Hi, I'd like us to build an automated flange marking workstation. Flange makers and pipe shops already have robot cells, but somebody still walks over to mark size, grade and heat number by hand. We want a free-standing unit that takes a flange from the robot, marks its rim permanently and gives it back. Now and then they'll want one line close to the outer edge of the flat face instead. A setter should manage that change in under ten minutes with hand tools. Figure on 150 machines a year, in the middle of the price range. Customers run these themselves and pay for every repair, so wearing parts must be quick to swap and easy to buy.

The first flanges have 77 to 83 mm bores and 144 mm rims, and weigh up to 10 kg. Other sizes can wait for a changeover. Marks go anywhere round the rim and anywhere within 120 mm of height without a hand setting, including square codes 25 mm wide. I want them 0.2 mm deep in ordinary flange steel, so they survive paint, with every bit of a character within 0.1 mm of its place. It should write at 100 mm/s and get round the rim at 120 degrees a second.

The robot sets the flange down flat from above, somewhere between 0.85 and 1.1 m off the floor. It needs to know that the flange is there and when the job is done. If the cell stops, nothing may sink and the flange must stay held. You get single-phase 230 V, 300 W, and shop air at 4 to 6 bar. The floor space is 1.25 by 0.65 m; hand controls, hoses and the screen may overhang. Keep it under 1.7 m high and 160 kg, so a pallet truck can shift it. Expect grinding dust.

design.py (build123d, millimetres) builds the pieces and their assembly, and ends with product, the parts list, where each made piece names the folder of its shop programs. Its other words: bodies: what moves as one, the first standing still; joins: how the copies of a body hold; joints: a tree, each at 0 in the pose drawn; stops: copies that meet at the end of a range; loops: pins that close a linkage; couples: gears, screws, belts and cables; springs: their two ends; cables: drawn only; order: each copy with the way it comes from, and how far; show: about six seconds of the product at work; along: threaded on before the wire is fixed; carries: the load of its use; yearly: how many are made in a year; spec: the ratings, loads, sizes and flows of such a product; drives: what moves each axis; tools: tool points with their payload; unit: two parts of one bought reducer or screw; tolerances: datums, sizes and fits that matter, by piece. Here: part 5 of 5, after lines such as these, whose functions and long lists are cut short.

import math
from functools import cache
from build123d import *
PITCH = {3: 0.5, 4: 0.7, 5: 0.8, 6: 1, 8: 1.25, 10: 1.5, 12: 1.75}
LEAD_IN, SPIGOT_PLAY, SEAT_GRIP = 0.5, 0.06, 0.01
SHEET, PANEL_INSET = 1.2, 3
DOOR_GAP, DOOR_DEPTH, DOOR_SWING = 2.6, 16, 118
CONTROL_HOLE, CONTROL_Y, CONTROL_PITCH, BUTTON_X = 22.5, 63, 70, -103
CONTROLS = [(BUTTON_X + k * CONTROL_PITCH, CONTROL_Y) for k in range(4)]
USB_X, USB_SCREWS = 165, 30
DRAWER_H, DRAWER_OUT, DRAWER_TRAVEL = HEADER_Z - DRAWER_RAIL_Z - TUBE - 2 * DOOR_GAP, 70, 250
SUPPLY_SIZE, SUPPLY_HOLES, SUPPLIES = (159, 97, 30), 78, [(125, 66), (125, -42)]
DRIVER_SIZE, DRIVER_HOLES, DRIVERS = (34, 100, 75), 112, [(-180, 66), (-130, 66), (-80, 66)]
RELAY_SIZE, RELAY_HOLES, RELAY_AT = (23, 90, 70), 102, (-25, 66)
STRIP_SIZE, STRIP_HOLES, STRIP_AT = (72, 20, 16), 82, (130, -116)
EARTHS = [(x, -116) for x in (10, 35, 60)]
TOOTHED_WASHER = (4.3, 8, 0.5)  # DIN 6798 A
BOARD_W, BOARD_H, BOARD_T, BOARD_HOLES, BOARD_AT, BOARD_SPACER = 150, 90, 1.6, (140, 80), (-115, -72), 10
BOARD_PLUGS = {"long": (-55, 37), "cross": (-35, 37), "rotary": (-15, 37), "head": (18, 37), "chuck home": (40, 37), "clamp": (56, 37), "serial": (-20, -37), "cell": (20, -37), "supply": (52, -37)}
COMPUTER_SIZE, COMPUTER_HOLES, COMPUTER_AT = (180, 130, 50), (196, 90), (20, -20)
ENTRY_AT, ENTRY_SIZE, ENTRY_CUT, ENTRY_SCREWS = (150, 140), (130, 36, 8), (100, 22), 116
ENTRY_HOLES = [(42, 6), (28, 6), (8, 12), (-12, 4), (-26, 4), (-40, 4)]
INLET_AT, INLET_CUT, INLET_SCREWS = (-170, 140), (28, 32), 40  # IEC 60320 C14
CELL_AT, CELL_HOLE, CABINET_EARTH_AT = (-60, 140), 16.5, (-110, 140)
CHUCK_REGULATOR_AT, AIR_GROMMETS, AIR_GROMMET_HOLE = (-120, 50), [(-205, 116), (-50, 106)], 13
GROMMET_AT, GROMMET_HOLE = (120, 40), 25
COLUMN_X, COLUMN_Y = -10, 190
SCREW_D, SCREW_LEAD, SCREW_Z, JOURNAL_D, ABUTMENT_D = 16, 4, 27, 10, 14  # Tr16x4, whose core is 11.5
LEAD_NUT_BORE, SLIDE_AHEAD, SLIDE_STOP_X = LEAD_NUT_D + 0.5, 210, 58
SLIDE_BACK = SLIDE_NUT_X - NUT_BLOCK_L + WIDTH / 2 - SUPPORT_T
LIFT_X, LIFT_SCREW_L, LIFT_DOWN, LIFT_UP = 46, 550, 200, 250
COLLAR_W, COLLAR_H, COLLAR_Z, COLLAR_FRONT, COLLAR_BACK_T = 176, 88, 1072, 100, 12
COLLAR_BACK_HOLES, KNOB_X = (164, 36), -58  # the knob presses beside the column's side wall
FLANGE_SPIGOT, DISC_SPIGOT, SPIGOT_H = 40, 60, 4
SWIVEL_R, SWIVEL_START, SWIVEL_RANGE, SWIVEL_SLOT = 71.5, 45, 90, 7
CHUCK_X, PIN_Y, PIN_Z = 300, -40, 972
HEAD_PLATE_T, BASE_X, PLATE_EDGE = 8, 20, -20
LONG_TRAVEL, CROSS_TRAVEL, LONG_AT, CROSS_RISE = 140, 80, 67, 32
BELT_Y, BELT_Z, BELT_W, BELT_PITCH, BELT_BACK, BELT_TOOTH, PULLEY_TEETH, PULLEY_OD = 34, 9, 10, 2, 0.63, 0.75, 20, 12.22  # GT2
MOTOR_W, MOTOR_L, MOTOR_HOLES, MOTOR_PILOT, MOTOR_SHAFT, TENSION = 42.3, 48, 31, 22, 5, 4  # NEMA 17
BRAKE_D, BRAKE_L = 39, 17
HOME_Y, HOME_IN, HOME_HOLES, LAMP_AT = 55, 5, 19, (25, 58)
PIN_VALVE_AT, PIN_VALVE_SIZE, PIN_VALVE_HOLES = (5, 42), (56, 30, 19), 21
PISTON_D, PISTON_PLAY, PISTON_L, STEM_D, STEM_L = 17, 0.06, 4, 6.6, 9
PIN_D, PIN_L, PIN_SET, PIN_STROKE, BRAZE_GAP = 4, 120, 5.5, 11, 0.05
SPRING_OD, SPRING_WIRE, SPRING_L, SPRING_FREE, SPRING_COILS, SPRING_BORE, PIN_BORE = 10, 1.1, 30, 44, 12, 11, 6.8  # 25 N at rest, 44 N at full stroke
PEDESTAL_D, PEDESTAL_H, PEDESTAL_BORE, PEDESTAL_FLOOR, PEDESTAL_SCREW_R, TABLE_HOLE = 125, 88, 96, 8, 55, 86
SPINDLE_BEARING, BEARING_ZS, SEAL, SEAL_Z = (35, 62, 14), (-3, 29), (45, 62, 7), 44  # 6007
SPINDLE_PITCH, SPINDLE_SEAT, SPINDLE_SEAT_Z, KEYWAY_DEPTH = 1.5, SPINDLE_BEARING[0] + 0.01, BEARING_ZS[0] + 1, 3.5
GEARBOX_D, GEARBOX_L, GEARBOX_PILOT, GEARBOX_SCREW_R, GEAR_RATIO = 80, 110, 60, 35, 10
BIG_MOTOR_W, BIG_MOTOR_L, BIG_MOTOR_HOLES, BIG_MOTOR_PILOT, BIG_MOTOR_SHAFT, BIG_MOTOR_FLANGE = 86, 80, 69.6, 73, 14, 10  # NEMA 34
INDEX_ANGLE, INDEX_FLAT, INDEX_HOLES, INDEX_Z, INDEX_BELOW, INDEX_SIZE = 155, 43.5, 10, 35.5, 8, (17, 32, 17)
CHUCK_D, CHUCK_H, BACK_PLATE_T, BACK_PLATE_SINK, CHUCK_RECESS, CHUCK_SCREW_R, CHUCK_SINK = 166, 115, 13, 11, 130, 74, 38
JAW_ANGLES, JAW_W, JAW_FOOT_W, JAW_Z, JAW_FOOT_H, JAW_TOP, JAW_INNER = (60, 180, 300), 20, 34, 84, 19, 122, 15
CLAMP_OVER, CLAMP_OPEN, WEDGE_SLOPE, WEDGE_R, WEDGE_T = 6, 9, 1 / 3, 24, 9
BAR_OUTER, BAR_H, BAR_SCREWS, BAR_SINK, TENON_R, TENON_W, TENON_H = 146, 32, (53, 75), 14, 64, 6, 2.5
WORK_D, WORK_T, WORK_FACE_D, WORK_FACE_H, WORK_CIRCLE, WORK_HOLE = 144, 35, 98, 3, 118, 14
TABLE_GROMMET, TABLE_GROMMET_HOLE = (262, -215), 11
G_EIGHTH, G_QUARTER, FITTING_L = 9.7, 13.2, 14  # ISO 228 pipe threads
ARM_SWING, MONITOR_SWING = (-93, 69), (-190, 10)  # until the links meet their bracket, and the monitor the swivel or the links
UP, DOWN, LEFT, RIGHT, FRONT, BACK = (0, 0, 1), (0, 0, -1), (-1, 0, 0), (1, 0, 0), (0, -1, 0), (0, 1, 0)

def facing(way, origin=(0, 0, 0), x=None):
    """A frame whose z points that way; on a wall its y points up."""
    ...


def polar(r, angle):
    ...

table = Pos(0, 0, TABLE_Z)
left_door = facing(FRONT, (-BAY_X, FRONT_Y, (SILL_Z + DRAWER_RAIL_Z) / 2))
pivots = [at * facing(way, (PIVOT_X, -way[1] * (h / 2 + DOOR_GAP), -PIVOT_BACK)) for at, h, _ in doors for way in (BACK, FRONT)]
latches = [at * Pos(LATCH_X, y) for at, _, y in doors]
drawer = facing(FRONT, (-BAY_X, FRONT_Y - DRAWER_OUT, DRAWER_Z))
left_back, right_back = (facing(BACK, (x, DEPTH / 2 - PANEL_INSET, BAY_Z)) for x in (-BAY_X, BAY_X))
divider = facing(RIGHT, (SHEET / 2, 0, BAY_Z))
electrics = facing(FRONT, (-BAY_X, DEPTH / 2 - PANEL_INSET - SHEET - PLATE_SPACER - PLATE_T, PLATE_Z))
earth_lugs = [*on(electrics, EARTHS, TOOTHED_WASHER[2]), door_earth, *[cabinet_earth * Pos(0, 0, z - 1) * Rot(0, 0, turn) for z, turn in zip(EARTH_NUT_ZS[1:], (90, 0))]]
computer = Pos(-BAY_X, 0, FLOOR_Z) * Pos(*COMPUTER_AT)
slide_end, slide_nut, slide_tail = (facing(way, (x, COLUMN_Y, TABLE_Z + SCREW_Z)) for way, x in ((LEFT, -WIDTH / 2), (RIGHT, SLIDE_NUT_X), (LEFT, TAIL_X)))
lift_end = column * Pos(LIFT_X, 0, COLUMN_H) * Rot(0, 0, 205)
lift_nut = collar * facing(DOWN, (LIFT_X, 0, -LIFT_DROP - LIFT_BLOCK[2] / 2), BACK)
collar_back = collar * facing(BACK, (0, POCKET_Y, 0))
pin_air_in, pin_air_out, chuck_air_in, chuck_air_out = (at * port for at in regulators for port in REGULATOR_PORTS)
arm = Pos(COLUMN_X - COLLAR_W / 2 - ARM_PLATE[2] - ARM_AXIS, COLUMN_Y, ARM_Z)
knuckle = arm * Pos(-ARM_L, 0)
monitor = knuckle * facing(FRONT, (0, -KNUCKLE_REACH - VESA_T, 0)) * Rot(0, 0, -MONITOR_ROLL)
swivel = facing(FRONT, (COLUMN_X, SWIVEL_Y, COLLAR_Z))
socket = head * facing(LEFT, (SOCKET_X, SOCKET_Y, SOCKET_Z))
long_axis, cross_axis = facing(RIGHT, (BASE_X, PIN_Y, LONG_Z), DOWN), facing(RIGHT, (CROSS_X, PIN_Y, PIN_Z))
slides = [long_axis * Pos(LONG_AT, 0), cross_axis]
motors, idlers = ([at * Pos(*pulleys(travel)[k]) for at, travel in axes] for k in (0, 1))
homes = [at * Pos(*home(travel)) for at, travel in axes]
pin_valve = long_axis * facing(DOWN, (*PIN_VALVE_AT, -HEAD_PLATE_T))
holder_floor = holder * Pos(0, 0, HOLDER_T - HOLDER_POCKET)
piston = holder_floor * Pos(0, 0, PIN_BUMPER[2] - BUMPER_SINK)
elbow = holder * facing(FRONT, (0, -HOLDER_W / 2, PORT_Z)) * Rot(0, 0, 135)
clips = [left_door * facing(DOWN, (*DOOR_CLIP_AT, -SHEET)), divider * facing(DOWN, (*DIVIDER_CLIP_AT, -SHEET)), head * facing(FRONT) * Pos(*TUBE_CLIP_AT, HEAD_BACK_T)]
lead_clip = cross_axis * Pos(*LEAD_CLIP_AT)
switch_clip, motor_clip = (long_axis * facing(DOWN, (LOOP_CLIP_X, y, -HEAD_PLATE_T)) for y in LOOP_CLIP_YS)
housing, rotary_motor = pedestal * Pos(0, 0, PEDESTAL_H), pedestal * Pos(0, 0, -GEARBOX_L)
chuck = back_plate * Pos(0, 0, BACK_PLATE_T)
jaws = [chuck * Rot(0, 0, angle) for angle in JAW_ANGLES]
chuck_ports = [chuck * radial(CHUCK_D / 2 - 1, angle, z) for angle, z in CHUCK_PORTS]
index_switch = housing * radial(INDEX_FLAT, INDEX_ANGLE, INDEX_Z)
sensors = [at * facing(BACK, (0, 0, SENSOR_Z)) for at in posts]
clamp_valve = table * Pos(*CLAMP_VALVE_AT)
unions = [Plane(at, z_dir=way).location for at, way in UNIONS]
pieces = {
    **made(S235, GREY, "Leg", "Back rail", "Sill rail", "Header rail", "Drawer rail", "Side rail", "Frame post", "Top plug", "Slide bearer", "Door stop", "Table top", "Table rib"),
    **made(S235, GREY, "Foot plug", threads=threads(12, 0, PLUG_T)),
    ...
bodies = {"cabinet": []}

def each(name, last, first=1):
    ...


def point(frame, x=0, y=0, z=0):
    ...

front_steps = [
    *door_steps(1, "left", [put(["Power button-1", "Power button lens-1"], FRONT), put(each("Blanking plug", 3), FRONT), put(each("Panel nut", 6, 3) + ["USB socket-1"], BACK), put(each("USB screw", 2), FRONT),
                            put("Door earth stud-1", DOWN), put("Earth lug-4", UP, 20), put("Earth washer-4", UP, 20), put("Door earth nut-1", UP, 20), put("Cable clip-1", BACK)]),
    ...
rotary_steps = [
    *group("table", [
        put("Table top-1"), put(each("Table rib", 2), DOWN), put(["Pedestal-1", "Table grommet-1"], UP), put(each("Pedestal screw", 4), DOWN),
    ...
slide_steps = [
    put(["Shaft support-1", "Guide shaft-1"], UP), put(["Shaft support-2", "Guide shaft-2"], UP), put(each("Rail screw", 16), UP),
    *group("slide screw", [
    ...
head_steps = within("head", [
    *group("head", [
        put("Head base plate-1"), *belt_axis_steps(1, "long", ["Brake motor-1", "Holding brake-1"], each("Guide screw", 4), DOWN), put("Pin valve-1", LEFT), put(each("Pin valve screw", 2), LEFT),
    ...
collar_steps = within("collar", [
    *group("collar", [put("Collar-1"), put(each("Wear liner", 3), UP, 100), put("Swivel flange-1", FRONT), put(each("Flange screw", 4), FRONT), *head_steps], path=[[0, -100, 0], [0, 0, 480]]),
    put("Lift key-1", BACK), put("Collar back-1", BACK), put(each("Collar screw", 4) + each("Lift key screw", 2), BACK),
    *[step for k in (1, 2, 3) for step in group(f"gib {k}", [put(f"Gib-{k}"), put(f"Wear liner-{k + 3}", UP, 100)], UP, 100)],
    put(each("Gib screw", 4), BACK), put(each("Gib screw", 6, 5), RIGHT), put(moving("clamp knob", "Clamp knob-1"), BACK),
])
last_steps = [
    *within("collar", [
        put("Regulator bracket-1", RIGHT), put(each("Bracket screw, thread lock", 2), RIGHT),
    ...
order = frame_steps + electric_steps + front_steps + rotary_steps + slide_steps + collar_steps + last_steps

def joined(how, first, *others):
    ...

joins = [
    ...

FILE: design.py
    *joined("weld", "Leg-4", "Back rail-1", "Back rail-2", "Side rail-5", "Side rail-6"),
    *joined("weld", "Frame post-1", "Sill rail-1", "Header rail-1", "Drawer rail-1", "Slide bearer-2", "Door stop-2"),
    *joined("weld", "Frame post-2", "Back rail-1", "Back rail-2", "Slide bearer-2"),
    *joined("weld", "Side rail-3", "Sill rail-1", "Back rail-1"),
    *joined("weld", "Side rail-4", "Header rail-1", "Back rail-2"),
    *[join for k in range(1, 5) for join in joined("weld", f"Leg-{k}", f"Foot plug-{k}", f"Top plug-{k}")],
    *joined("weld", "Side panel-1", "Leg-1", "Leg-2", "Side rail-1", "Side rail-2"),
    *joined("weld", "Side panel-2", "Leg-3", "Leg-4", "Side rail-5", "Side rail-6"),
    *joined("weld", "Divider-1", "Frame post-1", "Frame post-2", "Side rail-3", "Side rail-4"),
    *joined("weld", "Floor panel-1", "Sill rail-1", "Back rail-1", "Side rail-1", "Side rail-3"),
    *joined("weld", "Floor panel-2", "Sill rail-1", "Back rail-1", "Side rail-3", "Side rail-5"),
    *joined("weld", "Left back panel-1", "Leg-2", "Frame post-2", "Back rail-1", "Back rail-2"),
    *joined("weld", "Right back panel-1", "Leg-4", "Frame post-2", "Back rail-1", "Back rail-2"),
    *joined("weld", "Drawer front-1", "Drawer tray-1"),
    *joined("weld", "Table top-1", *each("Table rib", 2)),
    *joined("weld", "Column-1", "Column foot-1"),
    *joined("solder", "Pin piston-1", "Marking pin-1"),  # silver braze, by torch
    *joined("crimp", "Sill rail-1", "Rivet nut-1", "Rivet nut-3"), *joined("crimp", "Drawer rail-1", "Rivet nut-2"), *joined("crimp", "Header rail-1", "Rivet nut-4"),
    *joined("snap", "Drawer pull-1", "Drawer front-1"),
    *joined("glue", "Collar-1", *each("Wear liner", 3)), *[[f"Gib-{k}", f"Wear liner-{k + 3}", "glue"] for k in (1, 2, 3)],
    *joined("glue", "Height scale-1", "Column-1"), *joined("glue", "Work lamp-1", "Cross plate-1"),
    *joined("glue", "Cable clip-1", "Left door-1"), *joined("glue", "Cable clip-2", "Divider-1"), *joined("glue", "Cable clip-3", "Head back plate-1"), *joined("glue", "Lead clip-1", "Cross plate-1"),
    *joined("glue", "Head base plate-1", *each("Lead clip", 3, 2)),
    *joined("press", "Slide lead screw-1", "Screw bearing inner-5"), *joined("press", "Pin barrel-1", "Pin bush-1"),
    *joined("press", "Screw support-1", "Screw bearing outer-1", "Screw bearing outer-2"), *joined("press", "Screw support-2", "Screw bearing outer-5"),
    *joined("press", "Column cap-1", "Screw bearing outer-3", "Screw bearing outer-4"),
    *joined("press", "Spindle-1", *each("Spindle bearing inner", 2)), *joined("press", "Bearing housing-1", "Spindle bearing outer-2", "Shaft seal-1"),
    *joined("clamp", "Shaft coupling-1", "Spindle-1", "Gearbox carrier-1"),
    *joined("rests", "Keyboard-1", "Drawer tray-1"), *joined("rests", "Mouse pad-1", "Table top-1"), *joined("rests", "Mouse-1", "Mouse pad-1"),
]


def joint(name, kind, fixed, moves, frame, axis, span=None, **more):
    return {"name": name, "type": kind, "on": fixed, "moves": moves, "at": point(frame), "axis": list(axis), **({"range": list(span)} if span else {}), **more}


CLEAR_OF_CHUCK, KNOB_LOOSE = {"column slide": -200}, 90
JAW_RANGE = (-CLAMP_OPEN * WEDGE_SLOPE, CLAMP_OVER * WEDGE_SLOPE)
joints = [
    joint("column slide", "slide", "cabinet", "carriage", slide_nut, RIGHT, (-SLIDE_BACK, SLIDE_AHEAD), after={"lift clamp": KNOB_LOOSE, "head lift": LIFT_UP}),
    joint("slide wheel", "hinge", "cabinet", "slide screw", slide_end, RIGHT),
    joint("head lift", "slide", "carriage", "collar", lift_nut, UP, (-LIFT_DOWN, LIFT_UP), after={"lift clamp": KNOB_LOOSE, **CLEAR_OF_CHUCK}, holds_by=["Clamp knob-1", "Column-1"]),
    joint("lift wheel", "hinge", "carriage", "lift screw", lift_end, UP),
    joint("lift clamp", "screw", "collar", "clamp knob", collar_back * Pos(-KNOB_X, 0), BACK, (0, 14 * 360), pitch=PITCH[8], comes_out=True),
    joint("head swivel", "hinge", "collar", "head", swivel, BACK, (0, SWIVEL_RANGE), after=CLEAR_OF_CHUCK, holds_by=["Swivel washer-1", "Swivel flange-1"]),
    joint("long axis", "slide", "head", "long slide", slides[0], UP, (LONG_AT - LONG_TRAVEL / 2, LONG_AT + LONG_TRAVEL / 2)),
    joint("long motor", "hinge", "head", "long rotor", motors[0], RIGHT),
    joint("long idler", "hinge", "head", "long idler", idlers[0], RIGHT),
    joint("cross axis", "slide", "long slide", "cross slide", slides[1], BACK, (-CROSS_TRAVEL / 2, CROSS_TRAVEL / 2)),
    joint("cross motor", "hinge", "long slide", "cross rotor", motors[1], RIGHT),
    joint("cross idler", "hinge", "long slide", "cross idler", idlers[1], RIGHT),
    joint("pin", "slide", "cross slide", "pin", piston, RIGHT, (0, PIN_STROKE), after={"long axis": 60}),
    joint("chuck", "hinge", "cabinet", "chuck", housing, UP, (-180, 180)),
    joint("rotary motor", "hinge", "cabinet", "rotary rotor", rotary_motor, UP),
    joint("clamp", "slide", "chuck", "chuck piston", chuck, UP, (-CLAMP_OVER, CLAMP_OPEN)),
    *[joint(f"jaw {k + 1}", "slide", "chuck", f"jaw {k + 1}", jaws[k] * Pos(WEDGE_R, 0, JAW_Z), (*polar(1, angle), 0), JAW_RANGE) for k, angle in enumerate(JAW_ANGLES)],
    joint("load", "slide", "chuck", "work", chuck, UP, (0, 100), loose=True),  # loose only while the jaws are open
    joint("monitor arm", "hinge", "collar", "monitor arm", arm, UP, ARM_SWING, holds_by=["Wave washer-1", "Arm link-2"]),
    joint("monitor swivel", "hinge", "monitor arm", "monitor", knuckle, UP, MONITOR_SWING, holds_by=["Arm link-2", "Monitor knuckle-1"]),  # its roll is set once, at the plate's screw, and has no joint
    joint("drawer", "slide", "cabinet", "drawer", drawer, FRONT, (-DRAWER_OUT, DRAWER_TRAVEL - DRAWER_OUT)),
    *[joint(f"{side} door", "hinge", "cabinet", f"{side} door", pivots[2 * k], UP, (0, DOOR_SWING), after={f"{side} latch": 90}) for k, side in enumerate(("left", "right"))],
    *[joint(f"{side} latch", "hinge", f"{side} door", f"{side} latch", latches[k], FRONT, (0, 90), holds_by=[f"Latch housing-{k + 1}", f"Latch handle-{k + 1}"]) for k, side in enumerate(("left", "right"))],
]

# ---------------------------------------------------------------- cables and air tubes

BLACK, PALE, RED, GREEN = "black rubber", "#d5dade plastic", "red plastic", "green plastic"


def cable(d, finish, *route):
    """A body's name stands before the points that move with it. A point without a direction takes it from its neighbours."""
    stops = []
    for item in route:
        if isinstance(item, str):
            body = item
        else:
            stops.append((body, *(item if len(item) == 2 else (item, None))))
    chords = [(Vector(b[1]) - Vector(a[1])).normalized() for a, b in zip(stops, stops[1:])]
    return {"d": d, "finish": finish, "through": [[body, list(at), list(way or (chords[k - 1] + chords[k]).normalized())] for k, (body, at, way) in enumerate(stops)]}


def out_of(frame, *at):
    return point(frame, *at), tuple(Plane(frame).z_dir)


def into(frame, *at):
    return point(frame, *at), tuple(-Plane(frame).z_dir)


def jumper(d, finish, a, b, rise):
    """A lead between two terminals on the electrical plate."""
    return cable(d, finish, "cabinet", out_of(electrics, *a), point(electrics, (a[0] + b[0]) / 2, (a[1] + b[1]) / 2, rise), into(electrics, *b))


def supply_terminal(k, way):
    return SUPPLIES[k][0] + 8 - SUPPLY_SIZE[0] / 2, SUPPLIES[k][1] + 9.5 * way, SUPPLY_SIZE[2] / 2


def driver_terminal(k, y):
    return DRIVERS[k][0], DRIVERS[k][1] + y, DRIVER_SIZE[2] + 10


def relay_terminal(y):
    return RELAY_AT[0], RELAY_AT[1] + y, RELAY_SIZE[2]


def earth_terminal(k):
    return EARTHS[k][0], EARTHS[k][1] + 12, TOOTHED_WASHER[2] + 5


def strip_terminal(way):
    return STRIP_AT[0] + 11.5 * (way - 2.5), STRIP_AT[1], STRIP_SIZE[2] - 5


def board_plug(name):
    return BOARD_AT[0] + BOARD_PLUGS[name][0], BOARD_AT[1] + BOARD_PLUGS[name][1], BOARD_SPACER + BOARD_T


def entry(k):
    hole = left_back * Pos(*ENTRY_AT) * Pos(ENTRY_HOLES[k][0], 0)
    return into(hole, 0, 0, ENTRY_SIZE[2] + 4), into(hole, 0, 0, -10)


def air_grommet(k):
    return point(right_back, *AIR_GROMMETS[k])


def clipped(k, side, way):
    return point(clips[k], 0, 3.1 * side, 7), tuple(Plane(clips[k]).x_dir * way)


def union(k):
    return out_of(unions[k], 0, 0, -17), out_of(unions[k], 0, 0, 17)


breakout, button_back = (-423, 200, 534), left_door * facing(DOWN, (*CONTROLS[0], -44))
inlet_back, cell_back = left_back * facing(DOWN, (*INLET_AT, -22)), left_back * facing(DOWN, (*CELL_AT, -14))
computer_back, computer_front = (computer * facing(way, (0, way[1] * COMPUTER_SIZE[1] / 2, 25)) for way in (BACK, FRONT))
socket_back = socket * facing(DOWN, (0, 0, -14))

# Rails  230 V, 1.3 A: fused inlet (T 4 A), power button in the live core, terminal strip, then both supplies and the computer.
#        Earth: inlet to its own nut on the cabinet's stud, on to the plate, and from there, a screw each, to the door and the strip, which earths both supplies and the computer.
#        48 V, 3.3 A: its supply, safety relay, driver 3, rotary motor (4.2 A a phase, 4 x 1 mm2).
#        24 V, 6.5 A: its supply to the controller board (1 A) and the monitor (1 A); through the safety relay to drivers 1 and 2, and to the board's outputs for pin valve, both clamp coils and brake (0.6 A).
#        5 V, 1 A: made on the board, for its logic and the drivers' step, direction, enable and alarm lines.
# Head cable, 19 x 0.5 mm2: long motor (driver 1, 2 A), cross motor (driver 2, 2 A), and both home switches, lamp, pin valve and brake (board, plug "head").
# Chuck home switch: three cores to the board (plug "chuck home"). Clamp valve: a pair for each coil (plug "clamp"). No axis has an encoder; the board also stores the side to which the chuck last left home.
# Cell socket; start, done and ready (board, plug "cell"); the cell's two-channel stop and its reset button (safety relay).
# A stop or a power cut takes the current from all motors and valves: the brake holds the upright long axis, and the clamp valve shuts both ports, so the jaws stay where they are.
# The board reads the relay's output and the drivers' alarms. On either it drops the job, enable and ready, and gives no done; after the reset, a new start homes all axes first.
# Air, 4 to 6 bar: shut-off and vent valve, manifold, then one filter regulator for the pin and one, behind the right door, for the chuck (2 bar holds a 10 kg flange; 6 at most).
cables = [
    # Mains; the power button's two leads hang in a loop between their clips, which lets the door open fully
    cable(6, BLACK, "cabinet", out_of(inlet_back, 5), (-75, 150, 480), (-40, 20, 340), clipped(1, 1, -1), (-55, -195, 215), "left door", (-55, -235, 300), clipped(0, 1, -1), (-290, -190, 385), into(button_back, 0, 4)),
    cable(6, BLACK, "left door", out_of(button_back, 0, -4), (-290, -185, 400), clipped(0, -1, 1), (-50, -245, 305), "cabinet", (-65, -200, 225), clipped(1, -1, 1), (-50, 60, 270), into(electrics, *strip_terminal(5))),
    cable(3, GREEN, "cabinet", out_of(inlet_back, -5), (-118, 205, 520), into(earth_lugs[4], 0, 12, 5)),
    cable(3, GREEN, "cabinet", out_of(earth_lugs[5], 0, 12, 5), (-165, 170, 440), (-225, 150, 300), into(electrics, *earth_terminal(0))),
    cable(3, GREEN, "left door", (point(earth_lugs[3], 0, 16, 2.5), BACK), "cabinet", (-105, -195, 210), (-30, -135, 197), (-125, -50, 197), (-25, 40, 197), (-100, 130, 205),
          into(electrics, *earth_terminal(1))),  # its slack lies on the floor, and pays out as the door opens
    jumper(3, GREEN, earth_terminal(2), strip_terminal(0), 35),
    jumper(3, GREEN, strip_terminal(0), supply_terminal(1, -2), 75),
    jumper(3, GREEN, strip_terminal(1), supply_terminal(0, -2), 110),
    cable(3, GREEN, "cabinet", out_of(electrics, *strip_terminal(1)), into(computer_back, -55)),
    jumper(5, BLACK, strip_terminal(3), supply_terminal(0, -3), 90),
    jumper(5, BLACK, strip_terminal(2), supply_terminal(1, -3), 55),
    cable(5, BLACK, "cabinet", out_of(electrics, *strip_terminal(4)), into(computer_back, -70)),
    # Low voltage on the plate
    jumper(4, RED, supply_terminal(0, 3), relay_terminal(38), 100),
    jumper(4, RED, supply_terminal(1, 3), relay_terminal(-38), 100),
    jumper(4, RED, supply_terminal(1, 2), board_plug("supply"), 70),
    jumper(2, RED, relay_terminal(-28), board_plug("supply"), 110),
    *[jumper(4, RED, relay_terminal(8 + 10 * k), driver_terminal(k, 15), 145 - 15 * k) for k in range(3)],
    *[jumper(3, BLACK, driver_terminal(k, -30), board_plug(name), 115) for k, name in enumerate(("long", "cross", "rotary"))],
    cable(4, BLACK, "cabinet", out_of(computer_back, 20), into(electrics, *board_plug("serial"))),
    cable(3, BLACK, "cabinet", out_of(cell_back, 4), (-235, 130, 460), into(electrics, *relay_terminal(-10))),
    cable(3, BLACK, "cabinet", out_of(cell_back, 0, 4), (-225, 110, 440), (-310, 130, 280), into(electrics, *board_plug("cell"))),
    cable(7, BLACK, "cabinet", out_of(electrics, *driver_terminal(2, 35)), (-260, 85, 445), out_of(divider, GROMMET_AT[0] - 3, GROMMET_AT[1]), (130, 40, 445), (point(rotary_motor, -BIG_MOTOR_W / 2 - 8, 0, 9 - BIG_MOTOR_L), RIGHT)),
    # Head cable and its branches
    cable(12, BLACK, "head", out_of(socket, 0, 0, 100), (-222, 35, 952), "cabinet", (-346, 230, 768), (-417, 305, 670), (-405, 335, 330), (-300, 335, 50), ((-165, 350, 7), RIGHT), (-40, 385, 100), (-200, 460, 430), (-380, 450, 525), *entry(2), (breakout, FRONT)),
    *[cable(5, BLACK, "cabinet", (breakout, FRONT), (x, 120, 490), into(electrics, *driver_terminal(k, 35))) for k, x in enumerate((-435, -408))],
    cable(5, BLACK, "cabinet", (breakout, FRONT), (-410, 80, 470), (-375, 90, 350), into(electrics, *board_plug("head"))),
    cable(3, BLACK, "head", out_of(socket_back, -6), (-28, 30, 1020), (-30, 40, 1125), (point(motors[0], 0, MOTOR_W / 2 + 6, 5 - MOTOR_L - HEAD_PLATE_T), FRONT)),
    cable(3, BLACK, "head", out_of(socket_back), (-26, 12, 1015), (-42, 0, 1090), (point(motors[0], BRAKE_D / 2, 0, -HEAD_PLATE_T - MOTOR_L - BRAKE_L / 2), UP)),
    cable(3, BLACK, "head", out_of(socket_back, 6), (-26, 0, 996), (-17, -27, 1064), (point(motor_clip, 0, 0, 5.5), UP), (-25, -42, 1182),
          "long slide", (2, -99, 1045), (point(motors[1], 0, MOTOR_W / 2 + 6, 5 - MOTOR_L - HEAD_PLATE_T), DOWN)),
    cable(3, BLACK, "head", out_of(socket_back, 0, -6), (point(pin_valve, PIN_VALVE_SIZE[0] - 18, 0, PIN_VALVE_SIZE[2] / 2), UP)),
    cable(3, BLACK, "head", out_of(socket_back, -3, 6), (-18, 14, 972), ((16, 22, 944), RIGHT), (33, 36, 957), ((32, 46, 985), UP), ((32, 46, 1105), UP), (point(homes[0], 0, 5.5, 12), FRONT)),
    cable(3, BLACK, "head", out_of(socket_back, 3, 6), (-22, -4, 988), (-23, -42, 1068), (point(switch_clip, 0, 1.6, 5.5), UP), (-28, -70, 1142),
          "long slide", (17, -126, 1049), (55, -127, 1049), (point(lead_clip, -3, -1.6, 5.5), BACK), (point(homes[1], -3.5, 3, 6), BACK)),
    *[cable(1.5, colour, "head", out_of(socket_back, -y), (-30, y + 7, 996), (-26, y - 36, 1068), (point(switch_clip, 0, -1.6 - 0.8 * y, 5.5), UP), (-28, y - 67, y + 1146),
            "long slide", (17, y - 123, y + 1052), (55, y - 124, y + 1052),
            (point(lead_clip, -3, 1.6 + 0.8 * y, 5.5), BACK), (point(homes[1], 0, 8.6 + y, 7), BACK), (point(cross_axis, LAMP_AT[0] - 30, LAMP_AT[1] + 2 * y, 2.5), BACK))
      for colour, y in ((RED, -1), (BLACK, 1))],
    # Monitor, keyboard, mouse, USB port
    cable(6, BLACK, "monitor", (point(monitor, -150, -88, 26), DOWN), (-622, 155, 975), "cabinet", (-597, 280, 832), (-559, 300, 742), (-518, 310, 670), (-500, 330, 260), (-480, 380, 190), (-460, 400, 400), *entry(0), (-440, 40, 490), (-270, 60, 370), into(electrics, *supply_terminal(1, 1))),
    cable(6, BLACK, "monitor", (point(monitor, -75, -88, 26), DOWN), (-552, 160, 970), "cabinet", (-538, 290, 826), (-546, 325, 680), (-520, 345, 260), (-480, 400, 170), (-445, 415, 400), *entry(1), (-470, 70, 470), (-400, 110, 260), into(computer_back, 60)),
    cable(3, BLACK, "cabinet", ((-192, -113, 651), (-1, 1, 0.3)), (-233, -100, 666), (-247, -135, 654), (-225, -185, 648), (-195, -235, 655), ((-182, -290, 630), (0.2, -0.3, -1)), "drawer", (-174, -295, 575), ((-172, -260, 560), BACK), ((-172, -130, 560), BACK), (-185, -100, 545), ((-200, -129, 538), FRONT)),
    cable(3, BLACK, "drawer", ((-265, -129, 538), BACK), ((-265, 30, 588), BACK), "cabinet", (-265, 110, 540), (-290, -40, 400), (-280, -140, 270), into(computer_front, -20)),
    cable(4, BLACK, "left door", (point(left_door, USB_X, CONTROL_Y, -SHEET - 30), BACK), "cabinet", (-110, -120, 380), (-130, -190, 260), into(computer_front, 50)),
    # Sensors and clamp valve
    cable(4, "grey rubber", "cabinet", into(sensors[0], 0, 0, -18), (302, -312, 960), (303, -295, 878), (306, -285, 792), (286, -282, 735), (267, -245, 694), into(table, *TABLE_GROMMET, 6), into(table, *TABLE_GROMMET, -15),
          (190, -130, 560), (120, 90, 460), into(divider, GROMMET_AT[0] + 5, GROMMET_AT[1]), (-150, 150, 500), into(cell_back, -4)),
    cable(4, "grey rubber", "cabinet", into(sensors[1], 0, 0, -18), (318, 258, 960), (318, 250, 800), (315, 295, 640), (150, 330, 580), (-320, 335, 545), *entry(5), (-290, 190, 540), into(cell_back, 0, -4)),
    cable(4, PALE, "cabinet", (point(index_switch, 0, 4, INDEX_SIZE[2]), (*polar(1, INDEX_ANGLE), 0)), (215, 10, 715), (235, 62, 660), (300, 85, 644), (342, 130, 644), (342, 265, 646), (300, 320, 615), (200, 335, 595), (-320, 350, 555), *entry(4), (-370, 75, 480), (-350, 95, 350), into(electrics, *board_plug("chuck home"))),
    cable(4, BLACK, "cabinet", (point(clamp_valve, 40, 14, 14), BACK), (470, 290, 640), (300, 345, 590), (-320, 365, 565), *entry(3), (-385, 65, 480), (-335, 90, 350), into(electrics, *board_plug("clamp"))),
    # Air: shut-off valve, manifold; regulator, pin valve, pin; regulator, clamp valve, chuck
    cable(8, PALE, "cabinet", ((265, 286, 472), UP), ((265, 286, 522), UP)),
    cable(8, PALE, "cabinet", ((225, 286, 544), LEFT), (165, 300, 480), (95, 315, 110), ((165, 345, 6), RIGHT), (235, 370, 110), (199, 310, 680), (157, 290, 800), "collar", (130, 280, 1000), into(pin_air_in, 0, 0, FITTING_L)),
    cable(6, PALE, "collar", out_of(pin_air_out, 0, 0, FITTING_L), (128, 118, 1024), (149, 110, 966), ((163, 88, 857), DOWN), ((150, 119, 824), (-25, 62, 0)), *union(0), (128, 115, 932),
          "head", (112, 58, 945), ((70, 40, 943), LEFT), ((25, 43, 944), LEFT), clipped(2, -1, -1), ((-42, 10, 948), FRONT), (-28, -30, 975), (-20, -55, 1020), (-10, -60, 1065),
          (point(pin_valve, -10, PIN_VALVE_SIZE[1] / 2 + 12, PIN_VALVE_SIZE[2] / 2), BACK)),
    cable(6, PALE, "head", (point(pin_valve, 10, PIN_VALVE_SIZE[1] / 2 + 12, PIN_VALVE_SIZE[2] / 2), FRONT), (-3, -58, 1030), (-20, -80, 965), "long slide", (5, -122, 965), ((52, -128.5, 972), RIGHT), (100, -125, 970), (132, -100, 955), "cross slide", into(elbow * facing(RIGHT, (19, 0, 12)))),
    cable(8, PALE, "cabinet", ((305, 286, 544), RIGHT), (370, 296, 542), (440, 322, 525), (air_grommet(0), FRONT), (476, 225, 475), (468, 232, 422), into(chuck_air_in, 0, 0, FITTING_L)),
    cable(8, PALE, "cabinet", out_of(chuck_air_out, 0, 0, FITTING_L), (308, 228, 425), (305, 222, 472), (air_grommet(1), BACK), (335, 322, 535), (356, 310, 600), (360, 280, 655), (375, 230, 658), (point(clamp_valve, -32, 0, 11), RIGHT)),
    cable(8, PALE, "chuck", out_of(chuck_ports[0], 0, 0, 9), "cabinet", (477, -75, 830), *union(1), (570, -40, 680), (582, -15, 580), (597, 30, 506), (635, 85, 560), (610, 150, 659), (560, 190, 694), (490, 204, 722), into(clamp_valve, 0, -9, 34)),
    cable(8, PALE, "chuck", out_of(chuck_ports[1], 0, 0, 9), "cabinet", (482, 20, 791), *union(2), (566, 70, 653), (572, 90, 520), (574, 150, 450), (585, 215, 530), (585, 230, 640), (550, 228, 688), (488, 225, 720), into(clamp_valve, 0, 9, 34)),
]

BELT_RATIO = BELT_PITCH * PULLEY_TEETH / 360
PIN_GAP = CHUCK_X - WORK_D / 2 - point(piston, z=PIN_SET + PIN_L)[0]
# With the pin turned down, and the long axis at its far end, these bring it over the flange's face, 4 mm inside the rim
LONG_END = LONG_AT + LONG_TRAVEL / 2
FACE_LIFT = point(chuck, z=JAW_TOP + BAR_H + WORK_FACE_H + WORK_T)[2] + CHUCK_X - WORK_D / 2 - COLUMN_X - COLLAR_Z
FACE_SLIDE = CHUCK_X - WORK_D / 2 + 4 - COLUMN_X - (PIN_Z + LONG_END - COLLAR_Z)


def strike(**pose):
    """The head and the chuck move to a dot, and the pin strikes it."""
    return [{"move": {name.replace("_", " "): value for name, value in pose.items()}, "seconds": 0.25}, {"move": {"pin": PIN_GAP}, "seconds": 0.08}, {"move": {"pin": 0}, "seconds": 0.08}]


product = {
    "name": "Automated flange marking workstation (dot peen robot)",
    "yearly": 150,
    "pieces": pieces,
    "bodies": bodies,
    "joins": joins,
    "joints": joints,
    "stops": [
        {"joint": "column slide", "at": -SLIDE_BACK, "between": ["Slide nut block-1", "Screw support-1"]},
        {"joint": "column slide", "at": SLIDE_AHEAD, "between": ["Slide stop screw-1", "Screw support-2"]},
        *[{"joint": "head lift", "at": at, "between": ["Lift key-1", "Column-1"]} for at in (-LIFT_DOWN, LIFT_UP)],
        *[{"joint": "head swivel", "at": at, "between": ["Swivel clamp screw-1", "Swivel flange-1"]} for at in (0, SWIVEL_RANGE)],
        {"joint": "pin", "at": 0, "between": ["Pin piston-1", "Piston bumper-1"]},
        {"joint": "pin", "at": PIN_STROKE, "between": ["Pin piston-1", "Pin barrel-1"]},
    ],
    "couples": [
        {"follows": "slide wheel", "drive": "column slide", "ratio": -360 / SCREW_LEAD, "between": ["Slide lead screw-1", "Slide lead nut-1"], "unit": True},
        {"follows": "lift wheel", "drive": "head lift", "ratio": -360 / SCREW_LEAD, "between": ["Lift lead screw-1", "Lift lead nut-1"], "unit": True},
        {"follows": "rotary motor", "drive": "chuck", "ratio": GEAR_RATIO, "between": ["Gearbox sun-1", "Gearbox carrier-1"], "unit": True},
        {"follows": "long motor", "drive": "long axis", "ratio": -1 / BELT_RATIO, "between": ["Belt anchor-1", "Drive pulley-1"], "belt": "Long belt-1"},
        {"follows": "long idler", "drive": "long motor", "between": ["Drive pulley-1", "Idler pulley-1"], "belt": "Long belt-1"},
        {"follows": "cross motor", "drive": "cross axis", "ratio": 1 / BELT_RATIO, "between": ["Belt anchor-2", "Drive pulley-2"], "belt": "Cross belt-1"},
        {"follows": "cross idler", "drive": "cross motor", "between": ["Drive pulley-2", "Idler pulley-2"], "belt": "Cross belt-1"},
    ],
    "loops": [{"between": [f"jaw {k + 1}", "chuck piston"], "type": "slot", "at": point(jaws[k], WEDGE_R + 12 * WEDGE_SLOPE, 0, JAW_Z + 12),
               "axis": [*polar(1, angle + 90), 0], "along": [*polar(WEDGE_SLOPE, angle), 1]} for k, angle in enumerate(JAW_ANGLES)],

    "springs": [{"copy": "Return spring-1", "from": ["pin", point(piston, z=PISTON_L)], "to": ["cross slide", point(piston, z=PISTON_L + SPRING_L)]}],
    "drives": [
        {"joint": "long axis", "by": ["Brake motor-1", "Brake motor rotor-1"], "rated": 43, "peak": 60, "speed": 100, "brake": True},
        {"joint": "cross axis", "by": ["Head motor-1", "Head motor rotor-1"], "rated": 43, "peak": 60, "speed": 100},
        {"joint": "pin", "by": ["Pin barrel-1", "Pin piston-1"], "rated": 113, "peak": 136, "speed": 3000},
        {"joint": "chuck", "by": ["Rotary motor-1", "Rotary motor rotor-1"], "rated": 21, "peak": 42, "speed": 120},
        {"joint": "clamp", "by": ["Chuck body-1", "Chuck piston-1"], "rated": 4200, "peak": 5000, "speed": 30},
    ],
    "tools": [{"on": "Marking pin-1", "at": point(piston, z=PIN_SET + PIN_L), "payload_kg": 0},
              {"on": "Chuck body-1", "at": point(chuck, z=CHUCK_H), "payload_kg": 10}],
    "cables": cables,
    "order": order,
    "show": [
        {"move": {"clamp": CLAMP_OPEN, "long axis": 100, "cross axis": -40}, "seconds": 0.5},
        {"move": {"load": 80}, "seconds": 0.3},
        {"move": {"load": 0, "cross axis": 30}, "seconds": 0.4},
        {"move": {"clamp": 0, "long axis": 20, "cross axis": 0}, "seconds": 0.5},
        *[step for turn in (0, -45) for height in (20, 6) for step in strike(chuck=turn, long_axis=height)],
        {"move": {"lift clamp": KNOB_LOOSE}, "seconds": 0.1},
        {"move": {"head lift": FACE_LIFT, "column slide": -40, "long axis": LONG_END}, "seconds": 0.7},
        {"move": {"head swivel": SWIVEL_RANGE}, "seconds": 0.5},
        {"move": {"column slide": FACE_SLIDE, "chuck": -90}, "seconds": 0.7},
        {"move": {"lift clamp": 0}, "seconds": 0.1},
        *[step for turn in (-90, -80) for step in strike(chuck=turn)],
        {"move": {"chuck": 0}, "seconds": 0.7},
    ],
    "carries": [{"on": each("Jaw bar", 3), "newtons": 100}],
    "tolerances": {
        "Bearing housing": {"general": "ISO 2768-mK", "datums": [[PEDESTAL_SCREW_R, 0, 0], [(PEDESTAL_BORE - SPIGOT_PLAY) / 2, 0, -SPIGOT_H / 2]],
                            "features": [{"at": [0, 0, z + SPINDLE_BEARING[2] / 2], "size": "JS6", "ra": 1.6} for z in BEARING_ZS]},
        "Spindle": {"general": "ISO 2768-mK", "features": [{"at": [SPINDLE_SEAT / 2, 0, BEARING_ZS[1]], "size": "js5", "ra": 0.4}]},
    },
    "spec": {
        "grams": 129000,
        "volts": 230, "watts": 300,
        "mates": [["Monitor plate-1", "VESA 75"]],
        "loads": [{"in": "Pin barrel-1", "bar": 6}],
        "flows": [{"of": "air", "bar": 6, "in": point(elbow, 15, 0, 12), "out": point(holder_floor, z=-1), "bore": 2}],
    },
}
